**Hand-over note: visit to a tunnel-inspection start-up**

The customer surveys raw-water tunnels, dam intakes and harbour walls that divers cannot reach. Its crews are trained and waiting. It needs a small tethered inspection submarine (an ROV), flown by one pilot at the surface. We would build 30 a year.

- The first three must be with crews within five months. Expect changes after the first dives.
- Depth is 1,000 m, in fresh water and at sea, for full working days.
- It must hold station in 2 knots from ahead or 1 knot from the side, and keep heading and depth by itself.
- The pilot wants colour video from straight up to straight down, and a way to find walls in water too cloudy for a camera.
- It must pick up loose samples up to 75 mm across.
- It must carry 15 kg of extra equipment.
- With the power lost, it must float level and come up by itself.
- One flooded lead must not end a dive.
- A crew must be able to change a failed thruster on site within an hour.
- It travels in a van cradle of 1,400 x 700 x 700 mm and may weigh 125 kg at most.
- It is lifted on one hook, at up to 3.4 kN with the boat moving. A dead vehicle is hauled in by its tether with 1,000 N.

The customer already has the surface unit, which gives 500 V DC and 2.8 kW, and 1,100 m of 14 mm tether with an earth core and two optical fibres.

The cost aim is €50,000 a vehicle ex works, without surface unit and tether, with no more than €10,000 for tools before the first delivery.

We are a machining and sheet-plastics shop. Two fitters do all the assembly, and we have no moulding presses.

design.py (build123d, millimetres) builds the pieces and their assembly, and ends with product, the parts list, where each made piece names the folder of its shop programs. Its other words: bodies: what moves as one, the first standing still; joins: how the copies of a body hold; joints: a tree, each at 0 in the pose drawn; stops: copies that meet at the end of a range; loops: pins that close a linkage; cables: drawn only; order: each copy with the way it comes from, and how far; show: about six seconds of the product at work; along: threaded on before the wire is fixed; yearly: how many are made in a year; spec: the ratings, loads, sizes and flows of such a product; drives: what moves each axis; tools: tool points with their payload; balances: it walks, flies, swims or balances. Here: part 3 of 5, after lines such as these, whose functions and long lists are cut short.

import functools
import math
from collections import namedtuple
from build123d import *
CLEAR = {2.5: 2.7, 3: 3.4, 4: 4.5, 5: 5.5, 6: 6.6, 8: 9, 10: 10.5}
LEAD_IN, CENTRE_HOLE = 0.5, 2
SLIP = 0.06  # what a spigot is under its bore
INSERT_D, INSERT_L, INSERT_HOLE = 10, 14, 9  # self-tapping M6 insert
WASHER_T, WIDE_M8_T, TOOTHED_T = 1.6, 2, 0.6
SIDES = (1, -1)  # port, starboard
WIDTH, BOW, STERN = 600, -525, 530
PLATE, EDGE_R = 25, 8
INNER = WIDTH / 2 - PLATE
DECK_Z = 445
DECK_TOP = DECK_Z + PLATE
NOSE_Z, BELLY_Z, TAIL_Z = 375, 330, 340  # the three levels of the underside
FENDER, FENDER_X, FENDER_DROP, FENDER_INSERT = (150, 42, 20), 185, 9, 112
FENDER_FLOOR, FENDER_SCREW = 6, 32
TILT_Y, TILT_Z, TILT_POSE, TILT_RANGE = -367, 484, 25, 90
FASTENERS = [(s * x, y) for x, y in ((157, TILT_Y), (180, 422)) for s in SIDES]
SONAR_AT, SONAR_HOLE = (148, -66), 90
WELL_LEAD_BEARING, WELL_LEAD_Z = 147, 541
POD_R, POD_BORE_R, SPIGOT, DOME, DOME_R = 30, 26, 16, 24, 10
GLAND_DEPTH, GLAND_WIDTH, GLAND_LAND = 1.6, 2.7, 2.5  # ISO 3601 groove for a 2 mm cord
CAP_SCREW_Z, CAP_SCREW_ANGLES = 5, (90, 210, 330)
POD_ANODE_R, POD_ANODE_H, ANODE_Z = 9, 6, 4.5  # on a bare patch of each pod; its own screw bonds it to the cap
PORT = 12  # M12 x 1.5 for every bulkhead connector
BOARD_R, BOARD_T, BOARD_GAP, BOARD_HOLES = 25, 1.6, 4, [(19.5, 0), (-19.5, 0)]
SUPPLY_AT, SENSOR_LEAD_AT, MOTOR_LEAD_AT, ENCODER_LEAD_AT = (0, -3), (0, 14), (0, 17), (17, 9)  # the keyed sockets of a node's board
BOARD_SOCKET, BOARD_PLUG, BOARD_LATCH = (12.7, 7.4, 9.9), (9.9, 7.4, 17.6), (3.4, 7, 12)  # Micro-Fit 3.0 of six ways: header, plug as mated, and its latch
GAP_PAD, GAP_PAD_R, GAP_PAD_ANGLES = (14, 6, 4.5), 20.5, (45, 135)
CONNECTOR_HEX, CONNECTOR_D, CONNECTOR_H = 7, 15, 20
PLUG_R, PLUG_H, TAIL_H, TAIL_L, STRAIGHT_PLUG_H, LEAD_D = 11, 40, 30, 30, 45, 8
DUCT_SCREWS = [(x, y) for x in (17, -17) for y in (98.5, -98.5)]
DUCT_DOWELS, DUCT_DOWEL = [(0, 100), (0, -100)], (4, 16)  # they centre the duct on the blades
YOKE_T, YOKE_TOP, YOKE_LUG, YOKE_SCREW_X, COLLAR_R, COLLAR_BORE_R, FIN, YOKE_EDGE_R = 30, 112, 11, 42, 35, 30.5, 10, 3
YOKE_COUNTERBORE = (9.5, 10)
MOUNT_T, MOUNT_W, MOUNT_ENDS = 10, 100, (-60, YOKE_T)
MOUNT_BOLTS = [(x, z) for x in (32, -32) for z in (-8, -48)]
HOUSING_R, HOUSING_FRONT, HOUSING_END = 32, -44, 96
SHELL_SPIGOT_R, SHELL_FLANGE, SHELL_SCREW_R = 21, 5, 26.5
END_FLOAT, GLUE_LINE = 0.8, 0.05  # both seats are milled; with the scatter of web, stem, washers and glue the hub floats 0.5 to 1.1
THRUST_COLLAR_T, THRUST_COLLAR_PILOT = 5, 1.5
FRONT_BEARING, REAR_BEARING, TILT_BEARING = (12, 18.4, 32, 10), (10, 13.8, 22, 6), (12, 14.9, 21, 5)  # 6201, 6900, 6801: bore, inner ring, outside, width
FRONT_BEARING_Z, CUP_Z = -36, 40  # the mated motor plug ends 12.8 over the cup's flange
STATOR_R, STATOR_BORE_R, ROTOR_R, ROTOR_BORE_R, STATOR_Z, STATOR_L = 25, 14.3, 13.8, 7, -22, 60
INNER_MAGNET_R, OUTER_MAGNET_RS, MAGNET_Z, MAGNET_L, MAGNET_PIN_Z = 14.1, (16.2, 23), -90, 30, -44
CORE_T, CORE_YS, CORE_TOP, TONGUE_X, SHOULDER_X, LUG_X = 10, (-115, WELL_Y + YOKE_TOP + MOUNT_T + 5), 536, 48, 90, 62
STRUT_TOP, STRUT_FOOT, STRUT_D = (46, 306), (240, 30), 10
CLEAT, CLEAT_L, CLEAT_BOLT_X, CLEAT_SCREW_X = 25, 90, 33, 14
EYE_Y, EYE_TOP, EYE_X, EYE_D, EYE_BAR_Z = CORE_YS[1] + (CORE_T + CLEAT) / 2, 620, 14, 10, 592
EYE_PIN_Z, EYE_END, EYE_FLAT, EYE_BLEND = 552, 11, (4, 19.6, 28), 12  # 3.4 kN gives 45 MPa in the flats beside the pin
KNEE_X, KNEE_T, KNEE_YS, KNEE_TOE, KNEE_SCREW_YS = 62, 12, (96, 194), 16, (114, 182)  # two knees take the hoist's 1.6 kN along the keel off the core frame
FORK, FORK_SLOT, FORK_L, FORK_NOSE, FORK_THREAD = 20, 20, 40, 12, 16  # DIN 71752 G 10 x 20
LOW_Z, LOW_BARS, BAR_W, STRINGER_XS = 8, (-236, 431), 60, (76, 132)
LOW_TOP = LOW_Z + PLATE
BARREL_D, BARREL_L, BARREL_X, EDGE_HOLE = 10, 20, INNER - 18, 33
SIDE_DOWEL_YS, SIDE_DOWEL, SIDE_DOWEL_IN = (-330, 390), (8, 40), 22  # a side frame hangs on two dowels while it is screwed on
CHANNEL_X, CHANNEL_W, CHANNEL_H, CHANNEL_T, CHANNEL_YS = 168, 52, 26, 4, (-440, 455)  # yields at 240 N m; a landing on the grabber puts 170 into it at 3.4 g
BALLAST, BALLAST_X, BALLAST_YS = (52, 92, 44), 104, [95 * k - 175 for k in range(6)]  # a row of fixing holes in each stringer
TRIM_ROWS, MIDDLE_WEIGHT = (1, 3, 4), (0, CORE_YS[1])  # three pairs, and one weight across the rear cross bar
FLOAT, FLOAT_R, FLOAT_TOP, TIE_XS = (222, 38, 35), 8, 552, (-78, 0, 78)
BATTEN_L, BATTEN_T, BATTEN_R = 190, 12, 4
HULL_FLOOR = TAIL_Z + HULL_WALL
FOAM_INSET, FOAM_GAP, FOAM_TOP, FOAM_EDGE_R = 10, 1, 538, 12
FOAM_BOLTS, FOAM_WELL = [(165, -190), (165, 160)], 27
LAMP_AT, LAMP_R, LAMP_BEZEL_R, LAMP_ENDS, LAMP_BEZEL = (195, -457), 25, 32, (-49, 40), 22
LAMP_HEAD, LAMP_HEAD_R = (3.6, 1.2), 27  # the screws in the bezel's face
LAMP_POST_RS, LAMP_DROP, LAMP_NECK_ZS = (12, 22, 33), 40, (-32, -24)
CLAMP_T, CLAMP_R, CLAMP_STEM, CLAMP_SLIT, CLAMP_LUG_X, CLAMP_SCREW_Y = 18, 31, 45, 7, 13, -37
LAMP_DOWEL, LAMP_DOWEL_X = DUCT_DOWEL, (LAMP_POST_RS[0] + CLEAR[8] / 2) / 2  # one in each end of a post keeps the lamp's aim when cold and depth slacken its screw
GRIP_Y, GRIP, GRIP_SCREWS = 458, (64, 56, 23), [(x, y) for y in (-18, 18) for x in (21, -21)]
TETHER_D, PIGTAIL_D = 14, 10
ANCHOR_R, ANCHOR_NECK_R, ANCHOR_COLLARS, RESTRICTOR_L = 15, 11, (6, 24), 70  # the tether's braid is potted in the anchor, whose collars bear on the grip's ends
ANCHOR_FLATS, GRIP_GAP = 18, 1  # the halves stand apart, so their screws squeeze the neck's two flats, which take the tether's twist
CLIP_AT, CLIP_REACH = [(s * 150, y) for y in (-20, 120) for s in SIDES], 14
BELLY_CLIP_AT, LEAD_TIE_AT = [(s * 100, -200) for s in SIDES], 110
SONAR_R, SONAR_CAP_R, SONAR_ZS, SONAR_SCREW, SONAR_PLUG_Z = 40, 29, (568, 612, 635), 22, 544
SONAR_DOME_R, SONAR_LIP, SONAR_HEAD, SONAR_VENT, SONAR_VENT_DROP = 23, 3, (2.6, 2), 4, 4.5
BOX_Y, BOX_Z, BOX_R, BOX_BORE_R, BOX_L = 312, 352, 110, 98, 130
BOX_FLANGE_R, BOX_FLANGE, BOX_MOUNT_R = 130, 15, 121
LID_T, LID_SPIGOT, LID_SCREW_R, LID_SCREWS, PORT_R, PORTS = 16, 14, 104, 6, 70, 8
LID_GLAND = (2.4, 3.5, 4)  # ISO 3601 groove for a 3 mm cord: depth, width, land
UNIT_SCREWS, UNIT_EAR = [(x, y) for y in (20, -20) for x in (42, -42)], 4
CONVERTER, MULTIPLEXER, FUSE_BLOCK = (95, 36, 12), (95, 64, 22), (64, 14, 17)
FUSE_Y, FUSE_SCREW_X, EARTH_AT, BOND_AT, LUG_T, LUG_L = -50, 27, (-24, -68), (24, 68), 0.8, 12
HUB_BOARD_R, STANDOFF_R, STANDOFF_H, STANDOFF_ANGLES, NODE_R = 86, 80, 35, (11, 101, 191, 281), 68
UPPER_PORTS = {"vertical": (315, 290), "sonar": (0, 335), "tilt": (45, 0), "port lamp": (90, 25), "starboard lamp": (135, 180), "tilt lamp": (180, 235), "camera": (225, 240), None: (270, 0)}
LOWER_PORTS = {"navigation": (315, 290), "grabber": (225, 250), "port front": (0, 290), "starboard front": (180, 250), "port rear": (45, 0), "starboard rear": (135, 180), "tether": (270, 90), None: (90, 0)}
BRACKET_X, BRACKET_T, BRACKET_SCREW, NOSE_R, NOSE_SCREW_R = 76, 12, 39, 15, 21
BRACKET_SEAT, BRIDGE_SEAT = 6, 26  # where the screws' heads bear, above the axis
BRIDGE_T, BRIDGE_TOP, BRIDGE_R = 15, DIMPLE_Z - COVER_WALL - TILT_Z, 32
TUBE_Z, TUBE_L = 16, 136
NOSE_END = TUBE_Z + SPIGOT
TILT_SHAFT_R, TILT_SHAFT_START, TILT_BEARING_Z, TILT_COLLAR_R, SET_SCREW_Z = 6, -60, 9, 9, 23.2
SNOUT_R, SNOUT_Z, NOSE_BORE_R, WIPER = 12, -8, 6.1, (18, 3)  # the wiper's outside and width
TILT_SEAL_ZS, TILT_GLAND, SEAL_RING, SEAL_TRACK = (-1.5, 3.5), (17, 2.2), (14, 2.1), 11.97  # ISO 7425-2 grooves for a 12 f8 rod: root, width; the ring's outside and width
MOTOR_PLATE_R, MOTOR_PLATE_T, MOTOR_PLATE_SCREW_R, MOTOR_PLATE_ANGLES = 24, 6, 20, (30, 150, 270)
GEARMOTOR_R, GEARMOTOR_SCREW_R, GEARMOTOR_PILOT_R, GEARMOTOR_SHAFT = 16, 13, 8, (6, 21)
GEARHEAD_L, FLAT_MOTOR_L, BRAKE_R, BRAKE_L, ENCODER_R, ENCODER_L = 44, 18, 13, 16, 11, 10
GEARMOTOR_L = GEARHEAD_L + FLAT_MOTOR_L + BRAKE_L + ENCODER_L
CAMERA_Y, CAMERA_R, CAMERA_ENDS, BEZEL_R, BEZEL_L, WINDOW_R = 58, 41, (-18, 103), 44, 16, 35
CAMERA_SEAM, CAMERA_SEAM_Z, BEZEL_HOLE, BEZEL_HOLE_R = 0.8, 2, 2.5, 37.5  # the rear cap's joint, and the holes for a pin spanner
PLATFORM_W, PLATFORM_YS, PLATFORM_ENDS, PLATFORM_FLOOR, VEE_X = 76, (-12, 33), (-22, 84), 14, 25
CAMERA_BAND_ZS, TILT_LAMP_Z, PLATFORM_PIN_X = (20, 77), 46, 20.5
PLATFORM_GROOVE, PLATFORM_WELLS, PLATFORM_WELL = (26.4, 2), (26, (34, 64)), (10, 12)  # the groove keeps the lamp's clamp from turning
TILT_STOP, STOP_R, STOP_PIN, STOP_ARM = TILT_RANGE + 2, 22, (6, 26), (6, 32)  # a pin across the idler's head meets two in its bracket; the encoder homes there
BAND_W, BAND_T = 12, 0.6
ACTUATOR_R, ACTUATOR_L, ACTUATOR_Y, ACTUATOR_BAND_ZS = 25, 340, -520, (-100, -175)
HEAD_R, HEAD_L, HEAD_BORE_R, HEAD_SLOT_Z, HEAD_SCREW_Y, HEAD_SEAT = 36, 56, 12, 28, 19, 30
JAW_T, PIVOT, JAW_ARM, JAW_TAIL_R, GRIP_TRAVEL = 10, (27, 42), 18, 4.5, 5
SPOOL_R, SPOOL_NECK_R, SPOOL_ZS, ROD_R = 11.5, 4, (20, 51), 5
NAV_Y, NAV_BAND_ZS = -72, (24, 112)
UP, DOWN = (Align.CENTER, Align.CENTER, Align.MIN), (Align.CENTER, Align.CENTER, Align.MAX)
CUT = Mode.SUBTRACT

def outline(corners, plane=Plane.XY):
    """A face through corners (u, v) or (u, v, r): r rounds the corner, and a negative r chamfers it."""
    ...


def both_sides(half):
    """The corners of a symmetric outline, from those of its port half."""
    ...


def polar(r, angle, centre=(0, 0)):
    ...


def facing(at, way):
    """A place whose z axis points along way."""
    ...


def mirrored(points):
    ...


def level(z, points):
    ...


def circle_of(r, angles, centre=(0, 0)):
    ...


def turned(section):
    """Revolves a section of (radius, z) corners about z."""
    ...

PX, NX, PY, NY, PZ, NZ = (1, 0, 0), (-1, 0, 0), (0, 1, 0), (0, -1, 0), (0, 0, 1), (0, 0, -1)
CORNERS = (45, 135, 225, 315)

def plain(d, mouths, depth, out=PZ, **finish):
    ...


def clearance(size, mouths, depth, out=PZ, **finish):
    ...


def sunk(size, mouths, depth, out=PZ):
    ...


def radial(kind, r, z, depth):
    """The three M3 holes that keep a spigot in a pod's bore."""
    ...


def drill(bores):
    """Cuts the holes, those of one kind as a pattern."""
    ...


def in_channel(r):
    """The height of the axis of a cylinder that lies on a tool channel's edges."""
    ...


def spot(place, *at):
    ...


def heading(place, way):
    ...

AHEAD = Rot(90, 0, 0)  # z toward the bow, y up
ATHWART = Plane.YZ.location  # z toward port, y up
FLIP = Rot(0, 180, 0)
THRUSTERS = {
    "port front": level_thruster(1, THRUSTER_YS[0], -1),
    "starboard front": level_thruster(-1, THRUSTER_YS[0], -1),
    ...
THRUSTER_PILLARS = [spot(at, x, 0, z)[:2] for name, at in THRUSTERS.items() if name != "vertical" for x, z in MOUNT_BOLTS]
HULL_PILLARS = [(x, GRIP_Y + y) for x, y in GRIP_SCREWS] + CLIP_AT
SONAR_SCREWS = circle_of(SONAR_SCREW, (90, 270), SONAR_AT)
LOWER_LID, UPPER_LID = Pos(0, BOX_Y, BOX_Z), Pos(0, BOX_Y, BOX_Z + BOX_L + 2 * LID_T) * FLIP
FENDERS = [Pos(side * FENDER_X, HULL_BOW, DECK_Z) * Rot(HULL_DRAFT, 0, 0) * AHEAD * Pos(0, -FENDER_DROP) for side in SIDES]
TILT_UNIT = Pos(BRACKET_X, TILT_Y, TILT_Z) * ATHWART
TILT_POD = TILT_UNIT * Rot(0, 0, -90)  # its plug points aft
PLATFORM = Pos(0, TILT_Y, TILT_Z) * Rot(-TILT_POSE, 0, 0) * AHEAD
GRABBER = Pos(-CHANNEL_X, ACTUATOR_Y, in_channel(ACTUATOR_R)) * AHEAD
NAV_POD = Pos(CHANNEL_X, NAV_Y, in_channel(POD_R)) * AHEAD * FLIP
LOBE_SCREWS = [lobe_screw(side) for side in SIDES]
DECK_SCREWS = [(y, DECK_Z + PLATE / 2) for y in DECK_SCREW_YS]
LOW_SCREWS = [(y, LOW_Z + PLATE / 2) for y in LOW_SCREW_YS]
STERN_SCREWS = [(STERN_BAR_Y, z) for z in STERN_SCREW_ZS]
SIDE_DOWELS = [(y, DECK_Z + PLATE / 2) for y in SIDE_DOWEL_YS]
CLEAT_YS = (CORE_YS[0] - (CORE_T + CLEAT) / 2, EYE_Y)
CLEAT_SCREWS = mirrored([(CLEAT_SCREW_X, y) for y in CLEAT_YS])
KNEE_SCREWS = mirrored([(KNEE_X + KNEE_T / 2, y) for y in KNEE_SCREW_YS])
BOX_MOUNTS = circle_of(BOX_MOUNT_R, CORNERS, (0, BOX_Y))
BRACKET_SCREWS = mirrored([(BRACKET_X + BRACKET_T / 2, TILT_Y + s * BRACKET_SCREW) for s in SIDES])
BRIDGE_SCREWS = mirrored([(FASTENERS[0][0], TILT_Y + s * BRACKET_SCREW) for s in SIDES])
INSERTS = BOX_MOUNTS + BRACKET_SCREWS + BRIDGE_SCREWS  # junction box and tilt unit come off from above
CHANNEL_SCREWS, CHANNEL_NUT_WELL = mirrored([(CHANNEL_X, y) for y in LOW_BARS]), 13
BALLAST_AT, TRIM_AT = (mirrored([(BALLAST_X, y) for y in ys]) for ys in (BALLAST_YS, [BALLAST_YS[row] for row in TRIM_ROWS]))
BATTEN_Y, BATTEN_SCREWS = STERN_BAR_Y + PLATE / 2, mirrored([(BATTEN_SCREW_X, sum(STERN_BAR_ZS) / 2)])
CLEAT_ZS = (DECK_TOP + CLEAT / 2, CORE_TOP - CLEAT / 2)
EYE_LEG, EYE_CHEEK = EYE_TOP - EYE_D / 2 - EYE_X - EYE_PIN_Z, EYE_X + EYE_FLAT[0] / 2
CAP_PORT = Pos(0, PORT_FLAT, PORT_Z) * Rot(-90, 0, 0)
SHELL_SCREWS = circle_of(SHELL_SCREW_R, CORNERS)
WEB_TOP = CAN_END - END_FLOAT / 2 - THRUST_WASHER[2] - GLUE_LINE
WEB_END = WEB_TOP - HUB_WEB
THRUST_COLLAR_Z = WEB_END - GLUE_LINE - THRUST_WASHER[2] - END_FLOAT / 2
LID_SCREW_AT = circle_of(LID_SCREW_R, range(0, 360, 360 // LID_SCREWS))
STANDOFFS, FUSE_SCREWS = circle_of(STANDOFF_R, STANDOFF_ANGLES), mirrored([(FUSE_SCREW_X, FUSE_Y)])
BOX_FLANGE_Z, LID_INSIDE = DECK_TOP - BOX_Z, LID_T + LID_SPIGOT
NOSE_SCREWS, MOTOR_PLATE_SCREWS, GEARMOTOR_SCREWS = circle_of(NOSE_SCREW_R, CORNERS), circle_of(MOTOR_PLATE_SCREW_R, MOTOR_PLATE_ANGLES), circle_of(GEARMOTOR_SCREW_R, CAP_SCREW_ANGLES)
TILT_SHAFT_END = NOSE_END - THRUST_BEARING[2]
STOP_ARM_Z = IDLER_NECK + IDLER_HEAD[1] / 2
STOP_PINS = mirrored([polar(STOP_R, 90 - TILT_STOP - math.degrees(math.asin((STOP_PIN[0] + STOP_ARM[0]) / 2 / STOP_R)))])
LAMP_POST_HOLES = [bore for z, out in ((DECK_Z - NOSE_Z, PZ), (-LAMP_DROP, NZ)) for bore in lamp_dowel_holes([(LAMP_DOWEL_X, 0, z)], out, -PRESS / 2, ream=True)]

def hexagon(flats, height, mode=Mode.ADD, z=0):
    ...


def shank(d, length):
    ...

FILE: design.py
def make_barrel_nut():
    with BuildPart() as nut:
        Cylinder(BARREL_D / 2, BARREL_L, rotation=(0, 0, 90))
        Cylinder(3, BARREL_D + 1, rotation=(0, 90, 0), mode=CUT)
        with Locations((0, 0, BARREL_L / 2)):
            Box(BARREL_D + 1, 1.2, 3, mode=CUT)
    return nut.part


def make_fork():
    """The pin lies along y through the origin, and the rod leaves along z."""
    with BuildPart() as fork:
        extrude(outline(both_sides([(FORK / 2, -FORK_NOSE, 8), (FORK / 2, FORK_SLOT + 6)]), Plane.XZ), amount=FORK / 2, both=True)
        Cylinder(FORK / 2 - 1, FORK_L, align=UP)
        Box(FORK, CORE_T + 0.2, 2 * FORK_SLOT, mode=CUT)
        drill(plain(STRUT_D, [(0, 0, FORK_L)], FORK_L - FORK_SLOT) + plain(10.1, [(0, FORK / 2, 0)], FORK, PY))
    return fork.part


def make_standoff():
    with BuildPart() as standoff:
        hexagon(7, STANDOFF_H)
        Cylinder(2, 8, align=DOWN)
        drill(plain(4, [(0, 0, STANDOFF_H)], 12))
    return standoff.part


def make_cover_fastener():
    with BuildPart() as fastener:
        turned([*shank(6, 16), (3, 0), (15, 0), (15, 3, 2), (11.5, 3), (11.5, 2), (10.5, 2), (10.5, 4, 1.5), (0, 4)])
        with Locations((0, 0, 4)):
            Box(17, 2, 4, mode=CUT)
    return fastener.part


def make_cable_clip():
    """A P-clip; its foot lies on z = 0."""
    r = LEAD_D / 2
    with BuildPart() as clip:
        with BuildSketch(Plane.XZ):
            with Locations((-7, 0)):
                Rectangle(CLIP_REACH + 7, 3, align=(Align.MIN, Align.MIN))
            with Locations((CLIP_REACH, r + 1.5)):
                Circle(r + 1.5)
                Circle(r, mode=CUT)
        extrude(amount=6.5, both=True)
        drill(clearance(6, [(0, 0, 3)], 3))
    return clip.part


def belt(circles, grow):
    """The face inside a band that is drawn round circles (x, y, r), given anticlockwise."""
    normals = []
    for (x0, y0, r0), (x1, y1, r1) in zip(circles, circles[1:] + circles[:1]):
        normals.append(math.degrees(math.atan2(y1 - y0, x1 - x0) - math.acos((r0 - r1) / math.hypot(x1 - x0, y1 - y0))))
    arcs = [[polar(r + grow, normals[k - 1] + f * ((normals[k] - normals[k - 1]) % 360), (x, y)) for f in (0, 0.5, 1)] for k, (x, y, r) in enumerate(circles)]
    return Face(Wire([edge for arc, after in zip(arcs, arcs[1:] + arcs[:1]) for edge in (Edge.make_three_point_arc(*arc), Edge.make_line(arc[-1], after[0]))]))


def hose_clamp(circles, angle, worm):
    """A DIN 3017 worm-drive clamp; the worm stands on the first circle at that angle."""
    x, y, r = circles[0]
    with BuildPart() as clamp:
        extrude(belt(circles, BAND_T), amount=BAND_W / 2, both=True)
        with Locations(Pos(x, y) * Rot(0, 0, angle) * Pos(r + worm, 0) * AHEAD):
            Cylinder(worm, 3.6 * worm)
            with Locations((-worm, 0, 0)):
                Box(4, BAND_W + 1, 3 * worm)
            Cylinder(0.7 * worm, 3.6 * worm, align=UP)
        extrude(belt(circles, 0), amount=BAND_W, both=True, mode=CUT)
    return clamp.part


def sharp(x, y, angle):
    """The small circle that a band takes round a sharp corner which points that way."""
    return (*polar(-0.3, angle, (x, y)), 0.3)


def make_camera_band():
    half, (low, high) = PLATFORM_W / 2, PLATFORM_YS
    return hose_clamp([(0, CAMERA_Y, CAMERA_R), sharp(-half, low, 225), sharp(half, low, 315)], 108, 5)


def channel_band(r):
    corner = 2 * CHANNEL_T
    return hose_clamp([(0, 0, r), *[(-s * (CHANNEL_W / 2 - corner), LOW_TOP + corner - in_channel(r), corner) for s in SIDES]], 90, 3.4)


def make_grabber_band():
    return channel_band(ACTUATOR_R)


def make_pod_band():
    return channel_band(POD_R)


def make_cable_tie():
    """Round the stern float and the head of its batten."""
    back, low = BATTEN_Y + BATTEN_T + FLOAT[1], FLOAT_TOP - FLOAT[2]
    circles = [(back - FLOAT_R, FLOAT_TOP - FLOAT_R, FLOAT_R), (BATTEN_Y + BATTEN_R, FLOAT_TOP - BATTEN_R, BATTEN_R), sharp(BATTEN_Y, low, 225), sharp(back, low, 315)]
    with BuildPart() as tie:
        extrude(belt(circles, 1.5), amount=4, both=True)
        with Locations((BATTEN_Y - 3, FLOAT_TOP - 2 * BATTEN_R)):
            Box(8, 11, 12)
        extrude(belt(circles, 0), amount=8, both=True, mode=CUT)
    return tie.part

def make_lead_tie():
    """Round a strut and the lead beside it."""
    circles = [(0, 0, STRUT_D / 2), (0, (STRUT_D + LEAD_D) / 2, LEAD_D / 2)]
    with BuildPart() as tie:
        extrude(belt(circles, 1.2), amount=2.4, both=True)
        with Locations((0, -STRUT_D / 2 - 2)):
            Box(6, 4, 7)
        extrude(belt(circles, 0), amount=8, both=True, mode=CUT)
    return tie.part


# ---------------------------------------------------------------- Bought units
def connector_boss(at):
    """What stands out of a housing where a bulkhead connector is screwed in."""
    extrude(outline(circle_of(11, range(0, 360, 60)), Plane(at)), amount=CONNECTOR_HEX)
    with Locations(at):
        Cylinder(CONNECTOR_D / 2, CONNECTOR_H, align=UP)


def screw_heads(size, r, z):
    """Six socket heads round a unit's face."""
    d, height = size
    with Locations((0, 0, z)), PolarLocations(r, 6):
        Cylinder(d / 2, height, align=UP)
    with BuildSketch(Plane.XY.offset(z + height)) as keys:
        with PolarLocations(r, 6):
            RegularPolygon(0.3 * d, 6)
    extrude(keys.sketch, amount=-height / 2, mode=CUT)


def make_connector():
    with BuildPart() as connector:
        connector_boss(Pos())
        Cylinder(PORT / 2, PORT, align=DOWN)
    return connector.part


LOCKING_SLEEVE = [(0, CONNECTOR_H), (CONNECTOR_D / 2, CONNECTOR_H), (CONNECTOR_D / 2, CONNECTOR_HEX), (PLUG_R, CONNECTOR_HEX), (PLUG_R, CONNECTOR_H + 2), (PLUG_R - 1, CONNECTOR_H + 2)]


def make_plug():
    """A moulded right-angle plug with its locking sleeve; the lead leaves along x."""
    with BuildPart() as plug:
        turned([*LOCKING_SLEEVE, (PLUG_R - 1, PLUG_H, 8), (0, PLUG_H)])
        with Locations(facing((0, 0, TAIL_H), PX)):
            Cone(7, LEAD_D / 2 + 0.5, TAIL_L, align=UP)
    return plug.part


def make_straight_plug():
    with BuildPart() as plug:
        turned([*LOCKING_SLEEVE, (PLUG_R - 1, TAIL_H, 6), (LEAD_D / 2 + 0.5, STRAIGHT_PLUG_H), (0, STRAIGHT_PLUG_H)])
    return plug.part


def make_board_plug():
    """A board's header with its plug latched in; the latch lies toward +y."""
    with BuildPart() as plug:
        Box(*BOARD_SOCKET, align=UP)
        Box(*BOARD_PLUG, align=UP)
        with Locations((0, 0, BOARD_PLUG[2])):
            Box(*BOARD_LATCH, align=(Align.CENTER, Align.MIN, Align.MAX))
    return plug.part


def make_blanking_plug():
    with BuildPart() as plug:
        hexagon(19, CONNECTOR_HEX)
        Cylinder(PORT / 2, PORT, align=DOWN)
    return plug.part


def make_depth_sensor():
    with BuildPart() as sensor:
        hexagon(19, CONNECTOR_HEX)
        turned([(0, -PORT), (PORT / 2, -PORT), (PORT / 2, 0), (8, 0), (8, 13, -1), (2, 13), (2, 9), (0, 9)])
    return sensor.part


TERMINATION_H, TERMINATION_L = BOX_Z - TAIL_Z + GRIP[2], 48


def make_tether_termination():
    with BuildPart() as elbow:
        turned([(0, -PORT), (PORT / 2, -PORT), (PORT / 2, 0), (14, 0), (14, TERMINATION_H + 15, 8), (0, TERMINATION_H + 15)])
        with Locations(facing((0, 0, TERMINATION_H), PX)):
            Cone(12, PIGTAIL_D / 2 + 1, TERMINATION_L, align=UP)
    return elbow.part


ANCHOR_ENDS = (-GRIP[1] / 2 - ANCHOR_COLLARS[0], GRIP[1] / 2 + ANCHOR_COLLARS[1])


def make_tether_anchor():
    """z runs aft from the middle of its neck."""
    (front, back), neck, half = ANCHOR_ENDS, ANCHOR_NECK_R - 0.1, GRIP[1] / 2
    with BuildPart() as anchor:
        turned([(0, front), (ANCHOR_R, front, -1), (ANCHOR_R, -half), (neck, -half), (neck, half + 0.2), (ANCHOR_R, half + 0.2), (ANCHOR_R, back, -1), (0, back)])
        with Locations(*[(0, s * (ANCHOR_FLATS + ANCHOR_R) / 2, -half) for s in SIDES]):
            Box(2 * ANCHOR_R, ANCHOR_R, GRIP[1] + 0.2, align=UP, mode=CUT)
    return anchor.part


def make_bend_restrictor():
    start, bore = ANCHOR_ENDS[1], TETHER_D / 2
    with BuildPart() as boot:
        turned([(bore, start), (ANCHOR_R - 1, start), (bore + 1.5, start + RESTRICTOR_L), (bore, start + RESTRICTOR_L)])
    return boot.part


def make_inner_magnet():
    bore, boss = FRONT_BEARING[0] / 2, 8.5
    with BuildPart() as rotor:
        turned([(bore, MAGNET_Z), (INNER_MAGNET_R, MAGNET_Z, -LEAD_IN), (INNER_MAGNET_R, MAGNET_Z + MAGNET_L), (boss, MAGNET_Z + MAGNET_L), (boss, FRONT_BEARING_Z), (bore, FRONT_BEARING_Z)])
        drill(plain(3, [(boss + 1, 0, MAGNET_PIN_Z)], 2 * boss + 2, PX))
    return rotor.part


def make_gearmotor():
    """Gearhead, flat motor, brake and encoder, one behind the other."""
    brake, encoder = GEARHEAD_L + FLAT_MOTOR_L, GEARMOTOR_L - ENCODER_L
    with BuildPart() as motor:
        stack = [(GEARMOTOR_R, brake, -1), (BRAKE_R, brake), (BRAKE_R, encoder, -1), (ENCODER_R, encoder), (ENCODER_R, GEARMOTOR_L, -1)]
        turned([(0, 0), (3.05, 0), (3.05, -2), (GEARMOTOR_PILOT_R - SLIP / 2, -2), (GEARMOTOR_PILOT_R - SLIP / 2, 0), (GEARMOTOR_R, 0), *stack, (0, GEARMOTOR_L)])
        drill(plain(3, level(0, GEARMOTOR_SCREWS), 6, NZ) + plain(6.1, [(0, 0, 0)], 10, NZ))
    return motor.part


def make_gearmotor_shaft():
    d, length = GEARMOTOR_SHAFT
    with BuildPart() as shaft:
        turned([(0, -length), (d / 2 - 0.01, -length, -0.3), (d / 2 - 0.01, 9.9), (0, 9.9)])
        with Locations((0, d / 2, -length)):
            Box(d, 1, 12, align=UP, mode=CUT)
    return shaft.part


def make_camera():
    back, front = CAMERA_ENDS
    seam = [(CAMERA_R, CAMERA_SEAM_Z - CAMERA_SEAM), (CAMERA_R - CAMERA_SEAM, CAMERA_SEAM_Z), (CAMERA_R, CAMERA_SEAM_Z + CAMERA_SEAM)]
    with BuildPart() as camera:
        turned([
            (0, back), (CAMERA_R, back, 12), *seam, (CAMERA_R, front - BEZEL_L), (BEZEL_R, front - BEZEL_L, -1), (BEZEL_R, front, 2), (WINDOW_R + 5, front), (WINDOW_R + 5, front - 10),
            (WINDOW_R - 5, front - 10), (WINDOW_R - 5, front - 14), (22, front - 16), (22, front - 19), (14, front - 21), (14, front - 13), (9, front - 13), (7, front - 16), (0, front - 16),
        ])
        connector_boss(Pos(0, 0, back) * FLIP)
    return camera.part


def make_camera_bezel():
    """A threaded ring whose lip keeps the window in."""
    with BuildPart() as bezel:
        turned([(WINDOW_R, 0), (WINDOW_R + 5, 0), (WINDOW_R + 5, 9.5), (WINDOW_R - 1.5, 9.5), (WINDOW_R - 1.5, 8), (WINDOW_R, 8)])
        drill(plain(BEZEL_HOLE, level(9.5, circle_of(BEZEL_HOLE_R, range(0, 360, 90))), BEZEL_HOLE))
    return bezel.part


def make_lamp():
    back, front = LAMP_ENDS
    with BuildPart() as lamp:
        turned([(0, back), (LAMP_R, back, 6), (LAMP_R, front - LAMP_BEZEL), (LAMP_BEZEL_R, front - LAMP_BEZEL, -3), (LAMP_BEZEL_R, front, 3), (LAMP_R - 1, front, -1), (LAMP_R - 1, front - 9), (LAMP_R - 4, front - 9), (8, front - 22), (0, front - 22)])
        screw_heads(LAMP_HEAD, LAMP_HEAD_R, front)
        connector_boss(Pos(0, 0, back) * FLIP)
    return lamp.part


SONAR_SOCKET = Plane(origin=(0, SONAR_R - 1, SONAR_PLUG_Z), x_dir=PX, z_dir=PY).location


def make_sonar():
    with BuildPart() as sonar:
        turned([(0, DECK_TOP), (SONAR_R, DECK_TOP, -1), (SONAR_R, SONAR_ZS[0], 4), (0, SONAR_ZS[0])])
        connector_boss(SONAR_SOCKET)
        drill(plain(6, [(0, s * SONAR_SCREW, DECK_TOP) for s in SIDES], 18, NZ))
    return sonar.part


def make_sonar_cap():
    (base, rim, _), seat = SONAR_ZS, SONAR_CAP_R - SONAR_LIP
    with BuildPart() as cap:
        turned([(0, base), (SONAR_CAP_R, base), (SONAR_CAP_R, rim, 1), (seat, rim, 1), (seat, rim - SONAR_LIP), (0, rim - SONAR_LIP)])
        screw_heads(SONAR_HEAD, (seat + SONAR_DOME_R) / 2, rim - SONAR_LIP)
        drill([bore for angle in CORNERS for bore in plain(SONAR_VENT, [(*polar(SONAR_CAP_R, angle), rim - SONAR_VENT_DROP)], 2, (*polar(1, angle), 0))])
    return cap.part


def make_sonar_dome():
    _, rim, top = SONAR_ZS
    with BuildPart() as dome:
        turned([(0, rim - SONAR_LIP), (SONAR_DOME_R, rim - SONAR_LIP), (SONAR_DOME_R, top, SONAR_DOME_R - 0.5), (0, top)])
    return dome.part


def make_actuator():
    with BuildPart() as case:
        turned([(0, -ACTUATOR_L), (ACTUATOR_R, -ACTUATOR_L, 4), (ACTUATOR_R, 0), (HEAD_BORE_R - SLIP / 2, 0), (HEAD_BORE_R - SLIP / 2, 4, -LEAD_IN), (ROD_R + 0.04, 4), (ROD_R + 0.04, -44), (0, -44)])
        connector_boss(Pos(0, 0, -ACTUATOR_L) * FLIP)
        drill(plain(5, [(0, s * HEAD_SCREW_Y, 0) for s in SIDES], 13))
    return case.part


def make_actuator_rod():
    with BuildPart() as rod:
        turned([(0, -40), (ROD_R, -40), (ROD_R, SPOOL_ZS[0]), (3, SPOOL_ZS[0]), (3, SPOOL_ZS[0] + 9, -LEAD_IN), (0, SPOOL_ZS[0] + 9)])
    return rod.part


def module(size, screws):
    """A potted module with an ear at each end."""
    length, width, height = size
    with BuildPart() as case:
        Box(length, width, UNIT_EAR, align=UP)
        Box(length - 22, width, height, align=UP)
        drill(clearance(4, level(UNIT_EAR, screws), UNIT_EAR))
    return case.part


def make_converter():
    return module(CONVERTER, [(x, 0) for x, _ in UNIT_SCREWS[:2]])


def make_multiplexer():
    return module(MULTIPLEXER, UNIT_SCREWS)


def make_fuse_block():
    return module(FUSE_BLOCK, mirrored([(FUSE_SCREW_X, 0)]))


def make_anode():
    with BuildPart() as anode:
        turned([(CLEAR[6] / 2, 0), (25, 0), (23, 10, 3), (CLEAR[6] / 2, 10)])
    return anode.part


def make_pod_anode():
    """Hollow-backed; the pod lies along y."""
    with BuildPart() as anode:
        turned([(0, -2), (POD_ANODE_R, -2), (POD_ANODE_R, POD_ANODE_H, 3), (0, POD_ANODE_H)])
        with Locations((0, 0, -POD_R)):
            Cylinder(POD_R, 3 * POD_ANODE_R, rotation=(90, 0, 0), mode=CUT)
        drill(sunk(4, [(0, 0, POD_ANODE_H)], POD_ANODE_H + 1))
    return anode.part


def make_ballast():
    with BuildPart() as weight:
        with BuildSketch():
            RectangleRounded(*BALLAST[:2], 5)
        extrude(amount=BALLAST[2], taper=3)
        Hole(CLEAR[8] / 2)
    return weight.part


def fender_channel():
    """The section of the insert, with the barbs that keep it in the fender."""
    return outline(both_sides([(13, FENDER_FLOOR, -1.5), (13, FENDER_FLOOR + 3), (12, FENDER_FLOOR + 3), (12, FENDER[2] + 3, 10)]), Plane.YZ)


def make_bumper():
    with BuildPart() as fender:
        with BuildSketch():
            SlotOverall(*FENDER[:2])
        extrude(amount=FENDER[2])
        fillet(fender.edges().group_by(Axis.Z)[-1], 15)
        extrude(fender_channel(), amount=FENDER_INSERT / 2, both=True, mode=CUT)
        with Locations((0, 0, FENDER_FLOOR + 3)):
            Box(FENDER_INSERT, 24, FENDER[2], align=UP, mode=CUT)
        drill(sunk(5, [(s * FENDER_SCREW, 0, FENDER_FLOOR) for s in SIDES], FENDER_FLOOR))
    return fender.part


def make_bumper_insert():
    with BuildPart() as insert:
        extrude(fender_channel(), amount=FENDER_INSERT / 2, both=True)
    return insert.part


# ---------------------------------------------------------------- The copies, in the order in which they go together
PLACES, BODIES, JOINS, ORDER = {}, {"frame": []}, [], []


def put(steps, piece, places, travel, way=PZ, body=None, join=None, together=False, **words):
    """Adds copies that each come from way (in their own coordinates), and gives their names. together: in one step with the copy before."""
    names = []
    for at in places if isinstance(places, list) else [places]:
        PLACES.setdefault(piece, []).append(at)
        name, comes_from = f"{piece}-{len(PLACES[piece])}", [round(v, 6) for v in heading(at, way)]
        if together or names and steps[-1].get("from") == comes_from:
            steps[-1]["put"].append(name)
        else:
            steps.append({"put": [name], **({"from": comes_from, "travel": travel} if travel else {}), **words})
        if body:
            BODIES.setdefault(body, []).append(name)
        if join:
            JOINS.append([name, *join])
        names.append(name)
    return names if isinstance(places, list) else names[0]


def put_group(steps, name, group, way, travel):
    ORDER.append({"group": name, "steps": group})
    steps.append({"put": ["@" + name], "from": [round(v, 6) for v in way], "travel": travel})


def up(z, points, frame=Pos()):
    return [frame * Pos(x, y, z) for x, y in points]


def down(z, points, frame=Pos()):
    return [frame * Pos(x, y, z) * FLIP for x, y in points]


def outside(side, points):
    return [facing((side * WIDTH / 2, y, z), (side, 0, 0)) for y, z in points]


def screws(steps, name, places, **more):
    return put(steps, name, places, int(name.rpartition("x")[2]) + 1, **more)


def radial_screws(steps, frame, z):
    screws(steps, "Sunk screw M3x10", [frame * facing(bore.at, bore.out) for bore in radial(sunk, POD_R, z, 0)])


POD_SEAL_Z, NODE_BOARD_Z = GLAND_LAND + GLAND_WIDTH / 2 - SPIGOT, -SPIGOT - BOARD_GAP
TAILS, NODE_CAPS, MOTORS = {}, [], {}


def close_pod(steps, name, at, node_board):
    """A cap with its seal, connector and board goes into a pod's bore; without a board it carries the depth sensor."""
    cap = []
    shell = put(cap, "Pod cap", at, 0)
    put(cap, "Pod O-ring", at * Pos(0, 0, POD_SEAL_Z), 8, NZ)
    put(cap, "Connector" if node_board else "Depth sensor", at * CAP_PORT, 14)
    if node_board:
        put(cap, "Board spacer", up(NODE_BOARD_Z, BOARD_HOLES, at), 5, NZ)
        if node_board == "Drive board":  # they lead its 3 W into the cap
            put(cap, "Gap pad", [at * Rot(0, 0, angle - 90) * Pos(0, GAP_PAD_R, -SPIGOT) for angle in GAP_PAD_ANGLES], 5, NZ, join=(shell, "glue"))
        fitted = []
        laminate = put(fitted, node_board, at * Pos(0, 0, NODE_BOARD_Z) * FLIP, 0)
        put(fitted, "Board plug", at * Pos(*SUPPLY_AT, NODE_BOARD_Z) * Rot(0, 0, 180), 5, join=(laminate, "solder"))
        if node_board == "Drive board":
            put(fitted, "Board plug", at * Pos(*MOTOR_LEAD_AT, NODE_BOARD_Z - BOARD_T) * FLIP, 5, join=(laminate, "solder"))
        put_group(cap, name + " board", fitted, heading(at, NZ), 20)
        screws(cap, "Cap screw M2.5x10", down(NODE_BOARD_Z - BOARD_T, BOARD_HOLES, at))
        NODE_CAPS.append(at)
    put_group(steps, name + " cap", cap, heading(at, PZ), 45)
    radial_screws(steps, at, -CAP_SCREW_Z)
    if node_board:
        anode = at * Pos(0, -POD_R, -ANODE_Z) * AHEAD
        put(steps, "Pod anode", anode, 10)
        screws(steps, "Sunk screw M4x16", anode * Pos(0, 0, POD_ANODE_H))
        put(steps, "Straight plug", at * CAP_PORT, 14)
        TAILS[name] = at * CAP_PORT * Pos(0, 0, STRAIGHT_PLUG_H)


def plug_in(steps, name, at, **more):
    TAILS[name] = at * facing((TAIL_L, 0, TAIL_H), PX)
    put(steps, "Plug", at, 14, **more)


def bearing(steps, name, at, travel, way, body, shaft):
    put(steps, name + " inner ring", at, travel, way, body, (shaft, "press"))
    put(steps, name + " outer ring", at, travel, way, together=True)


def build_thruster(name, at, clocked=0):
    """The pod's plug points to the mount, or so many degrees beside it."""
    steps, spindle, screw, motor, pod = [], [], [], name + " propeller", at * Rot(0, 0, clocked)
    z = lambda height: at * Pos(0, 0, height)
    shaft = put(spindle, "Motor shaft", at, 0, body=motor)
    rotor = put(spindle, "Rotor", z(STATOR_Z), 80, body=motor, join=(shaft, "glue"))
    bearing(spindle, "Front bearing", z(FRONT_BEARING_Z), 45, NZ, motor, shaft)
    bearing(spindle, "Rear bearing", z(CUP_Z), 10, PZ, motor, shaft)
    inner = put(spindle, "Inner magnet", at, 35, NZ, motor)
    put(spindle, "Spring pin 3x16", at * facing((-8, 0, MAGNET_PIN_Z), PX), 20, body=motor, join=(shaft, "press"))
    housing = put(steps, "Motor housing", pod, 0)
    yoke = put(steps, "Yoke", at, 110, join=(housing, "press"))  # shrunk on
    put(steps, "Snap ring", z(YOKE_T), 80)
    put(steps, "Dowel 4x16", up(-DUCT_DOWEL[1] / 2, DUCT_DOWELS, at), 10, NZ, join=(yoke, "press"))
    stator = put(steps, "Stator", z(STATOR_Z), 125, join=(housing, "glue"))
    put(steps, "Bearing cup", pod, 60, join=(housing, "glue"))
    put_group(steps, name + " spindle", spindle, heading(at, NZ), 100)
    close_pod(steps, name, pod * Pos(0, 0, HOUSING_END), "Drive board")
    can = []
    put(can, "Isolation shell", pod, 0)
    put(can, "Shell O-ring", z(FRONT_BEARING_Z - GLAND_LAND - GLAND_WIDTH / 2), 8)
    put_group(steps, name + " shell", can, heading(at, NZ), 60)
    screws(steps, "Sunk screw M4x12", down(HOUSING_FRONT - SHELL_FLANGE, SHELL_SCREWS, pod))
    propeller = put(screw, "Propeller", at, 0, body=motor)
    put(screw, "Sleeve bearing", at, 60, body=motor, join=(propeller, "press"))
    put(screw, "Thrust washer", [z(WEB_TOP + GLUE_LINE), z(WEB_END - GLUE_LINE) * FLIP], 50, body=motor, join=(propeller, "glue"))
    outer = put(screw, "Outer magnet", z(MAGNET_Z), 45, body=motor, join=(propeller, "glue"))
    put(screw, "Hub ring", at, 12, body=motor, join=(propeller, "press"))
    JOINS.append([outer, inner, "magnet"])  # they never touch, and slip if the propeller fouls: one body
    put_group(steps, name + " hub", screw, heading(at, NZ), 65)
    put(steps, "Thrust collar", at, 10, NZ)
    screws(steps, "Sunk screw M5x12", z(THRUST_COLLAR_Z - THRUST_COLLAR_T) * FLIP)
    put(steps, "Duct", at, 120, NZ)
    screws(steps, "Cap screw M5x35", up(YOKE_T - YOKE_COUNTERBORE[1], DUCT_SCREWS, at))
    MOTORS[name] = [stator, rotor]
    return steps


def mount_of(thruster):
    return thruster * Pos(0, YOKE_TOP + MOUNT_T, 0) * AHEAD


def yoke_screws(steps, thruster):
    screws(steps, "Cap screw M6x20", up(MOUNT_T + YOKE_LUG, mirrored([(YOKE_SCREW_X, YOKE_T / 2)]), mount_of(thruster)))


def build_lamp(name, at, lead_angle, body=None):
    steps = []
    lamp = put(steps, "Lamp", at, 0, body=body)
    put(steps, "Lamp glass", at * Pos(0, 0, LAMP_ENDS[1] - 9), 0, body=body, together=True)
    put(steps, "Lamp clamp", at, 85, NZ, body, (lamp, "clamp"))
    screws(steps, "Cap screw M5x25", at * facing((CLAMP_LUG_X, CLAMP_SCREW_Y, 0), PX), body=body)
    plug_in(steps, name, at * Pos(0, 0, LAMP_ENDS[0]) * FLIP * Rot(0, 0, lead_angle), body=body)
    return steps


def bolt_cleat(steps, cleat_y, core_y, z):
    way = math.copysign(1, cleat_y - core_y)
    screws(steps, "Bolt M8x45", [facing((s * CLEAT_BOLT_X, cleat_y + way * CLEAT / 2, z), (0, way, 0)) for s in SIDES])
    put(steps, "Lock nut M8", [facing((s * CLEAT_BOLT_X, core_y - way * CORE_T / 2, z), (0, -way, 0)) for s in SIDES], 11)


# Upper deck and pillars
upper_deck = put(ORDER, "Upper deck", Pos(), 0)
put(ORDER, "Barrel nut", [Pos(s * BARREL_X, y, z) for y, z in DECK_SCREWS for s in SIDES], 25, join=(upper_deck, "press"))
put(ORDER, "Dowel 8x40", [facing((s * (INNER - SIDE_DOWEL_IN), y, z), (s, 0, 0)) for s in SIDES for y, z in SIDE_DOWELS], 25, join=(upper_deck, "press"))
put(ORDER, "Threaded insert", up(DECK_TOP - INSERT_L, INSERTS), 16)
put(ORDER, "Thruster pillar", up(BELLY_Z, THRUSTER_PILLARS), 10, NZ)
put(ORDER, "Hull pillar", up(HULL_FLOOR, HULL_PILLARS), 10, NZ)
screws(ORDER, "Sunk screw M6x40", up(DECK_TOP, THRUSTER_PILLARS + HULL_PILLARS))
put(ORDER, "Cover post", up(DECK_TOP, FASTENERS[2:]), 10)
screws(ORDER, "Sunk screw M6x40", down(DECK_Z, FASTENERS[2:]))

# Core frames; the rear one carries the vertical thruster and the lift eye
put(ORDER, "Core frame", Pos(0, CORE_YS[0]) * AHEAD, 120, NY)
core, vertical = [], THRUSTERS["vertical"]
put(core, "Core frame", Pos(0, CORE_YS[1]) * AHEAD, 0)
put(core, "Mount plate", mount_of(vertical), 10)
screws(core, "Sunk screw M6x30", up(MOUNT_T, MOUNT_BOLTS, mount_of(vertical)))
put(core, "Lock nut M6", down(-CORE_T, MOUNT_BOLTS, mount_of(vertical)), 12)
put_group(core, "vertical thruster", build_thruster("vertical", vertical, WELL_LEAD_BEARING - 180), NY, 20)
yoke_screws(core, vertical)
put_group(ORDER, "rear core", core, NZ, 280)
for cleat_y, core_y in zip(CLEAT_YS, CORE_YS):
    put(ORDER, "Cleat", Pos(0, cleat_y, CLEAT_ZS[0]), 90)
    bolt_cleat(ORDER, cleat_y, core_y, CLEAT_ZS[0])
screws(ORDER, "Sunk screw M8x65", down(DECK_Z, CLEAT_SCREWS))
put(ORDER, "Washer M8", up(DECK_TOP + CLEAT, CLEAT_SCREWS), 16)
put(ORDER, "Lock nut M8", up(DECK_TOP + CLEAT + WASHER_T, CLEAT_SCREWS), 16)
lift, shackle = [], []
put(lift, "Eye block", Pos(0, EYE_Y, CLEAT_ZS[1]) * AHEAD, 0)
for side in SIDES:
    put(lift, "Knee", Pos(side * (KNEE_X + KNEE_T / 2), EYE_Y, DECK_TOP) * ATHWART, 10, (0, 0, side))
    screws(lift, "Cap screw M8x25", facing((side * (KNEE_X + KNEE_T), EYE_Y, CLEAT_ZS[1]), (side, 0, 0)))
eye = put(shackle, "Lift eye", Pos(0, EYE_Y, EYE_PIN_Z), 0, body="shackle")
put(shackle, "Eye bar", Pos(0, EYE_Y, EYE_BAR_Z), 12, PY, "shackle", (eye, "weld"))  # TIG
put_group(lift, "shackle", shackle, PZ, 30)
screws(lift, "Bolt M10x55", facing((EYE_CHEEK, EYE_Y, EYE_PIN_Z), PX), body="shackle")
put(lift, "Lock nut M10", facing((-EYE_CHEEK, EYE_Y, EYE_PIN_Z), NX), 25, body="shackle")
put_group(ORDER, "lift eye", lift, PZ, 80)
bolt_cleat(ORDER, EYE_Y, CORE_YS[1], CLEAT_ZS[1])
screws(ORDER, "Sunk screw M6x40", down(DECK_Z, KNEE_SCREWS))


# Junction box
def build_lid(at, ports):
    steps, out = [], heading(at, NZ)
    put(steps, "Box lid", at, 0)
    put(steps, "Box O-ring", at * Pos(0, 0, LID_INSIDE - LID_GLAND[2] - LID_GLAND[1] / 2), 12)
    put(steps, "Anode", at * FLIP, 10)
    screws(steps, "Cap screw M6x20", at * FLIP * Pos(0, 0, 10))
    for node, (angle, lead) in ports.items():
        port = Plane(origin=(*polar(PORT_R, angle, (0, BOX_Y)), at.position.Z), x_dir=(*polar(1, lead), 0), z_dir=out).location
        put(steps, {None: "Blanking plug", "tether": "Tether termination"}.get(node, "Connector"), port, 14)
        if node not in (None, "tether"):
            plug_in(steps, node + " port", port)
    return steps


def earth_stud(steps, at):
    """A lug on a toothed washer, which bites through the anodising; gives where its wire leaves."""
    put(steps, "Toothed washer M4", at, 5)
    put(steps, "Earth lug", at * Pos(0, 0, TOOTHED_T), 10)
    screws(steps, "Cap screw M4x8", at * Pos(0, 0, TOOTHED_T + LUG_T))
    return spot(LOWER_LID.inverse() * at, -LUG_L, 0, TOOTHED_T + 2)


def screw_lid(steps, at):
    """Toothed washers and the tube's bare threads bond the tube to the earthed lid."""
    put(steps, "Toothed washer M5", down(0, LID_SCREW_AT, at), 5)
    screws(steps, "Cap screw M5x25", down(-TOOTHED_T, LID_SCREW_AT, at))


box = build_lid(LOWER_LID, LOWER_PORTS)
put(box, "Converter", up(LID_INSIDE, [(0, y) for _, y in UNIT_SCREWS[::2]], LOWER_LID), 10)
put(box, "Fuse block", LOWER_LID * Pos(0, FUSE_Y, LID_INSIDE), 10)
screws(box, "Cap screw M4x12", up(LID_INSIDE + UNIT_EAR, UNIT_SCREWS + FUSE_SCREWS, LOWER_LID))
EARTH_LUG = earth_stud(box, LOWER_LID * Pos(*EARTH_AT, LID_INSIDE) * Rot(0, 0, 180))
LOWER_BOND = earth_stud(box, LOWER_LID * Pos(*BOND_AT, LID_INSIDE))
put(box, "Standoff", up(LID_INSIDE, STANDOFFS, LOWER_LID), 10)
HUB_BOARD_Z = LID_INSIDE + STANDOFF_H
put(box, "Distribution board", LOWER_LID * Pos(0, 0, HUB_BOARD_Z), 10)
screws(box, "Cap screw M4x12", up(HUB_BOARD_Z + BOARD_T, STANDOFFS, LOWER_LID))
put(box, "Box tube", LOWER_LID, 70)
screw_lid(box, LOWER_LID)
lid = build_lid(UPPER_LID, UPPER_PORTS)
put(lid, "Multiplexer", UPPER_LID * Pos(0, 0, LID_INSIDE), 10)
screws(lid, "Cap screw M4x12", up(LID_INSIDE + UNIT_EAR, UNIT_SCREWS, UPPER_LID))
UPPER_BOND = earth_stud(lid, UPPER_LID * Pos(*BOND_AT, LID_INSIDE))
put_group(box, "upper lid", lid, PZ, 45)
screw_lid(box, UPPER_LID)
put_group(ORDER, "junction box", box, PZ, 320)
screws(ORDER, "Cap screw M6x30", up(DECK_TOP + BOX_FLANGE, BOX_MOUNTS))

# Tilt unit
unit, motor_z = [], NOSE_END + MOTOR_PLATE_T
along_tilt = lambda z: TILT_POD * Pos(0, 0, z)
put(unit, "Gearmotor", along_tilt(motor_z), 0)
put(unit, "Gearmotor shaft", TILT_UNIT * Pos(0, 0, motor_z) * Rot(0, 0, -TILT_POSE), 0, body="camera", together=True)
put(unit, "Motor plate", along_tilt(NOSE_END), 20, NZ)
screws(unit, "Sunk screw M3x10", down(NOSE_END, GEARMOTOR_SCREWS, TILT_POD))
put(unit, "Thrust bearing housing washer", along_tilt(NOSE_END) * FLIP, 18)
put(unit, "Thrust bearing shaft washer", along_tilt(TILT_SHAFT_END), 18, NZ, "camera", together=True)
tilt_spindle = []
tilt_shaft = put(tilt_spindle, "Tilt shaft", TILT_UNIT * Rot(0, 0, -TILT_POSE), 0, body="camera")
for z in (TILT_BEARING_Z + TILT_BEARING[3], TILT_BEARING_Z):  # a sleeve presses on the inner ring, while the shaft's collar stands on the anvil
    bearing(tilt_spindle, "Tilt bearing", along_tilt(z), 90, NZ, "camera", tilt_shaft)
put_group(unit, "tilt spindle", tilt_spindle, NX, 15)
put(unit, "Set screw M5x6", TILT_UNIT * Rot(0, 0, -TILT_POSE) * facing((0, GEARMOTOR_SHAFT[0] / 2 + 5.5, SET_SCREW_Z), PY), 8, body="camera")
nose = []
tilt_nose = put(nose, "Tilt nose", TILT_POD, 0)
for z in reversed(TILT_SEAL_ZS):  # each ring is folded to a kidney, and springs into its groove over its O-ring
    put(nose, "Shaft O-ring", along_tilt(z), 15, NZ)
    put(nose, "Shaft seal", along_tilt(z - SEAL_RING[1] / 2), 15, NZ)
put(nose, "Shaft wiper", along_tilt(SNOUT_Z), 5, NZ, join=(tilt_nose, "press"))
put(nose, "Pod O-ring", along_tilt(TUBE_Z - POD_SEAL_Z), 8)
put_group(unit, "tilt nose", nose, NX, 100)
screws(unit, "Cap screw M3x12", up(motor_z, MOTOR_PLATE_SCREWS, TILT_POD))
put(unit, "Pod tube", along_tilt(TUBE_Z), 115)
radial_screws(unit, TILT_POD, TUBE_Z + CAP_SCREW_Z)
close_pod(unit, "tilt", along_tilt(TUBE_Z + TUBE_L), "Tilt board")
put(unit, "Tilt bracket", TILT_UNIT, 80, NZ)
screws(unit, "Sunk screw M4x20", down(0, NOSE_SCREWS, TILT_UNIT))

# Platform, with the camera above the axis and a lamp below it
platform = put(unit, "Camera platform", PLATFORM, 30, NX, "camera")
put(unit, "Spring pin 4x24", PLATFORM * facing((PLATFORM_PIN_X, PLATFORM_YS[0] + 1, 0), PY), 30, body="camera", join=(tilt_shaft, "press"))

idler = Pos(-BRACKET_X, TILT_Y, TILT_Z) * ATHWART * FLIP
bushed = []
idler_bracket = put(bushed, "Tilt bracket", idler, 0)
put(bushed, "Idler bush", idler, 15, join=(idler_bracket, "press"))
stop_pins = put(bushed, "Dowel 6x26", up(0, STOP_PINS, idler), 15, join=(idler_bracket, "press"))
idler_pin = put(bushed, "Idler pin", idler * Rot(0, 0, TILT_POSE), 80, body="camera")
stop_arm = put(bushed, "Dowel 6x32", idler * Rot(0, 0, TILT_POSE) * facing((0, STOP_R + 2 - STOP_ARM[1], STOP_ARM_Z), PY), 20, body="camera", join=(idler_pin, "press"))
put_group(unit, "idler bracket", bushed, NX, 30)
put(unit, "Spring pin 4x24", PLATFORM * facing((-PLATFORM_PIN_X, PLATFORM_YS[0] + 1, 0), PY), 30, body="camera", join=(idler_pin, "press"))
put_group(unit, "tilt lamp", build_lamp("tilt lamp", PLATFORM * Pos(0, PLATFORM_YS[0] + PLATFORM_GROOVE[1] - CLAMP_STEM, TILT_LAMP_Z), 0, "camera"), heading(PLATFORM, NY), 10)
screws(unit, "Sunk screw M8x40", PLATFORM * facing((0, PLATFORM_FLOOR, TILT_LAMP_Z), PY), body="camera")
camera = PLATFORM * Pos(0, CAMERA_Y)
put(unit, "Camera", camera, 20, PY, "camera")
for part in ("Camera bezel", "Camera window"):
    put(unit, part, camera * Pos(0, 0, CAMERA_ENDS[1] - 10), 20, PY, "camera", together=True)
for z in CAMERA_BAND_ZS:
    band = put(unit, "Camera band", PLATFORM * Pos(0, 0, z), 0, body="camera", join=("Camera-1", "clamp"), in_place="opened")
    JOINS.append([band, platform, "clamp"])
plug_in(unit, "camera", camera * Pos(0, 0, CAMERA_ENDS[0]) * FLIP * Rot(0, 0, -90), body="camera")
put_group(ORDER, "camera tilt", unit, PZ, 90)
put(ORDER, "Cover bridge", [Pos(x - BRIDGE_T / 2, TILT_Y, TILT_Z) * ATHWART for x, _ in FASTENERS[:2]], 50, PY)
screws(ORDER, "Cap screw M6x35", up(TILT_Z + BRACKET_SEAT, BRACKET_SCREWS))
screws(ORDER, "Cap screw M6x55", up(TILT_Z + BRIDGE_SEAT, BRIDGE_SCREWS))

# Foam, sonar and hull; the sonar goes down into its bay with its plug mated
put(ORDER, "Port foam", Pos(), 170)
put(ORDER, "Starboard foam", Pos(), 170)
screws(ORDER, "Sunk screw M8x80", down(DECK_Z, mirrored(FOAM_BOLTS)))
put(ORDER, "Wide washer M8", up(FOAM_TOP - FOAM_WELL, mirrored(FOAM_BOLTS)), 30)
put(ORDER, "Lock nut M8", up(FOAM_TOP - FOAM_WELL + WIDE_M8_T, mirrored(FOAM_BOLTS)), 30)
sonar = []
put(sonar, "Sonar", Pos(*SONAR_AT), 0)
for part in ("Sonar cap", "Sonar dome"):
    put(sonar, part, Pos(*SONAR_AT), 0, together=True)
plug_in(sonar, "sonar", Pos(*SONAR_AT) * SONAR_SOCKET)
put_group(ORDER, "sonar", sonar, PZ, 100)
screws(ORDER, "Sunk screw M6x40", down(DECK_Z, SONAR_SCREWS))
put(ORDER, "Hull foam", Pos(), 170, NZ)
put(ORDER, "Belly foam", Pos(), 40, NZ)
hull = []
moulding, bumper_screws = put(hull, "Hull", Pos(), 0), mirrored([(FENDER_SCREW, 0)])
put(hull, "Rivet nut M5", [seat for at in FENDERS for seat in up(0, bumper_screws, at)] + LOBE_SCREWS, 14, join=(moulding, "crimp"))
put(hull, "Rivet nut M6", down(BELLY_Z, BELLY_CLIP_AT), 16, join=(moulding, "crimp"))
put_group(ORDER, "hull", hull, NZ, 180)
for at in FENDERS:
    bumper = put(ORDER, "Bumper", at, 10)
    screws(ORDER, "Sunk screw M5x20", up(FENDER_FLOOR, bumper_screws, at))
    put(ORDER, "Bumper insert", at, 20, join=(bumper, "snap"))
screws(ORDER, "Button screw M5x12", LOBE_SCREWS)
put(ORDER, "Cable clip", [Pos(x, y, BELLY_Z) * FLIP * Rot(0, 0, 180 * (x < 0)) for x, y in BELLY_CLIP_AT], 10)
screws(ORDER, "Cap screw M6x20", down(BELLY_Z - 3, BELLY_CLIP_AT))

# Level thrusters, fixed lamps, tether grip and cable clips
for name, at in THRUSTERS.items():
    if name != "vertical":
        put(ORDER, "Mount plate", mount_of(at), 10)
        screws(ORDER, "Sunk screw M6x25", up(MOUNT_T, MOUNT_BOLTS, mount_of(at)))
        put_group(ORDER, name + " thruster", build_thruster(name, at), NZ, 40)
        yoke_screws(ORDER, at)
for name, (x, y) in zip(("port lamp", "starboard lamp"), mirrored([LAMP_AT])):
    dowelled, at = [], Pos(x, y, NOSE_Z)
    lamp_post = put(dowelled, "Lamp post", at, 0)
    put(dowelled, "Dowel 4x16", [at * facing(bore.at, bore.out) * Pos(0, 0, -LAMP_DOWEL[1] / 2) for bore in LAMP_POST_HOLES], 10, join=(lamp_post, "press"))
    put_group(ORDER, name + " post", dowelled, NZ, 85)
    put_group(ORDER, name, build_lamp(name, at * Pos(0, 0, -LAMP_DROP - CLAMP_STEM) * AHEAD, 180 * (x > 0)), NZ, 20)
put(ORDER, "Wide washer M8", up(DECK_TOP, mirrored([LAMP_AT])), 5)
screws(ORDER, "Cap screw M8x150", up(DECK_TOP + WIDE_M8_T, mirrored([LAMP_AT])))
grip = Pos(0, GRIP_Y, TAIL_Z - GRIP[2])
put(ORDER, "Tether grip", grip * FLIP, 10)
put(ORDER, "Tether anchor", grip * Rot(-90, 0, 0), 20, PY)
put(ORDER, "Bend restrictor", grip * Rot(-90, 0, 0), 20, PY, together=True)
put(ORDER, "Tether grip", grip, 20, NZ)
put(ORDER, "Wide washer M6", down(-GRIP[2], GRIP_SCREWS, grip), 5)
screws(ORDER, "Cap screw M6x65", down(-GRIP[2] - WASHER_T, GRIP_SCREWS, grip))
put(ORDER, "Cable clip", [Pos(x, y, TAIL_Z) * FLIP * Rot(0, 0, 180 * (x < 0)) for x, y in CLIP_AT], 10)
screws(ORDER, "Cap screw M6x20", down(TAIL_Z - 3, CLIP_AT))

# Grabber and navigation pod
grabber = []
put(grabber, "Actuator", GRABBER, 0)
put(grabber, "Actuator rod", GRABBER, 0, body="push rod", together=True)
put(grabber, "Spool", GRABBER, 12, body="push rod")
head = put(grabber, "Grabber head", GRABBER, 55)
screws(grabber, "Cap screw M5x40", up(HEAD_SEAT, [(0, s * HEAD_SCREW_Y) for s in SIDES], GRABBER))
JAWS = {"inner jaw": GRABBER, "outer jaw": GRABBER * Rot(0, 0, 180)}
for name, at in JAWS.items():
    put(grabber, "Jaw", at * Pos(PIVOT[0], 0, PIVOT[1]) * AHEAD, 35, PX, name)
put(grabber, "Jaw pin", [GRABBER * facing((s * PIVOT[0], -15, PIVOT[1]), PY) for s in SIDES], 50, join=(head, "press"))
plug_in(grabber, "grabber", GRABBER * Pos(0, 0, -ACTUATOR_L) * FLIP * Rot(0, 0, 130))
pod = []
put(pod, "Pod tube", NAV_POD, 0)
close_pod(pod, "depth", NAV_POD * FLIP, None)
close_pod(pod, "navigation", NAV_POD * Pos(0, 0, TUBE_L), "Navigation board")  # the sensor's lead hangs out of the tube, and is plugged in first

# Lower deck, with its tools and lead trim
lower = []
lower_deck = put(lower, "Lower deck", Pos(), 0)
put(lower, "Barrel nut", [Pos(s * BARREL_X, y, z) for y, z in LOW_SCREWS for s in SIDES], 25, join=(lower_deck, "press"))
channels = put(lower, "Tool channel", up(LOW_TOP, mirrored([(CHANNEL_X, 0)])), 10)
screws(lower, "Cap screw M6x25", up(LOW_TOP + CHANNEL_T, CHANNEL_SCREWS))
put(lower, "Wide washer M6", down(LOW_Z + CHANNEL_NUT_WELL, CHANNEL_SCREWS), 15)
put(lower, "Lock nut M6", down(LOW_Z + CHANNEL_NUT_WELL - WASHER_T, CHANNEL_SCREWS), 15)
put(lower, "Ballast", [*up(LOW_TOP, TRIM_AT), Pos(*MIDDLE_WEIGHT, LOW_TOP) * Rot(0, 0, 90)], 10)
screws(lower, "Sunk screw M8x80", down(LOW_Z, [*TRIM_AT, MIDDLE_WEIGHT]))
put(lower, "Lock nut M8", up(LOW_TOP + BALLAST[2], [*TRIM_AT, MIDDLE_WEIGHT]), 14)
put_group(lower, "navigation pod", pod, PZ, 20)
put_group(lower, "grabber", grabber, PZ, 20)
for piece, at, stations, held, channel in (("Pod band", NAV_POD, NAV_BAND_ZS, "Pod tube-2", channels[0]), ("Grabber band", GRABBER, ACTUATOR_BAND_ZS, "Actuator-1", channels[1])):
    for z in stations:
        band = put(lower, piece, at * Pos(0, 0, z), 0, join=(held, "clamp"), in_place="opened")
        JOINS.append([band, channel, "clamp"])

# Side frames, stern bar and struts
stern = []
stern_bar = put(stern, "Stern bar", Pos(), 0)
put(stern, "Barrel nut", [Pos(s * BARREL_X, y, z) * AHEAD for y, z in STERN_SCREWS for s in SIDES], 25, join=(stern_bar, "press"))
batten_at = Pos(0, BATTEN_Y) * AHEAD
batten = put(stern, "Float batten", batten_at, 10, NZ)
screws(stern, "Sunk screw M6x50", up(PLATE, BATTEN_SCREWS, batten_at))
put(stern, "Wide washer M6", down(-BATTEN_T, BATTEN_SCREWS, batten_at), 15)
put(stern, "Lock nut M6", down(-BATTEN_T - WASHER_T, BATTEN_SCREWS, batten_at), 15)
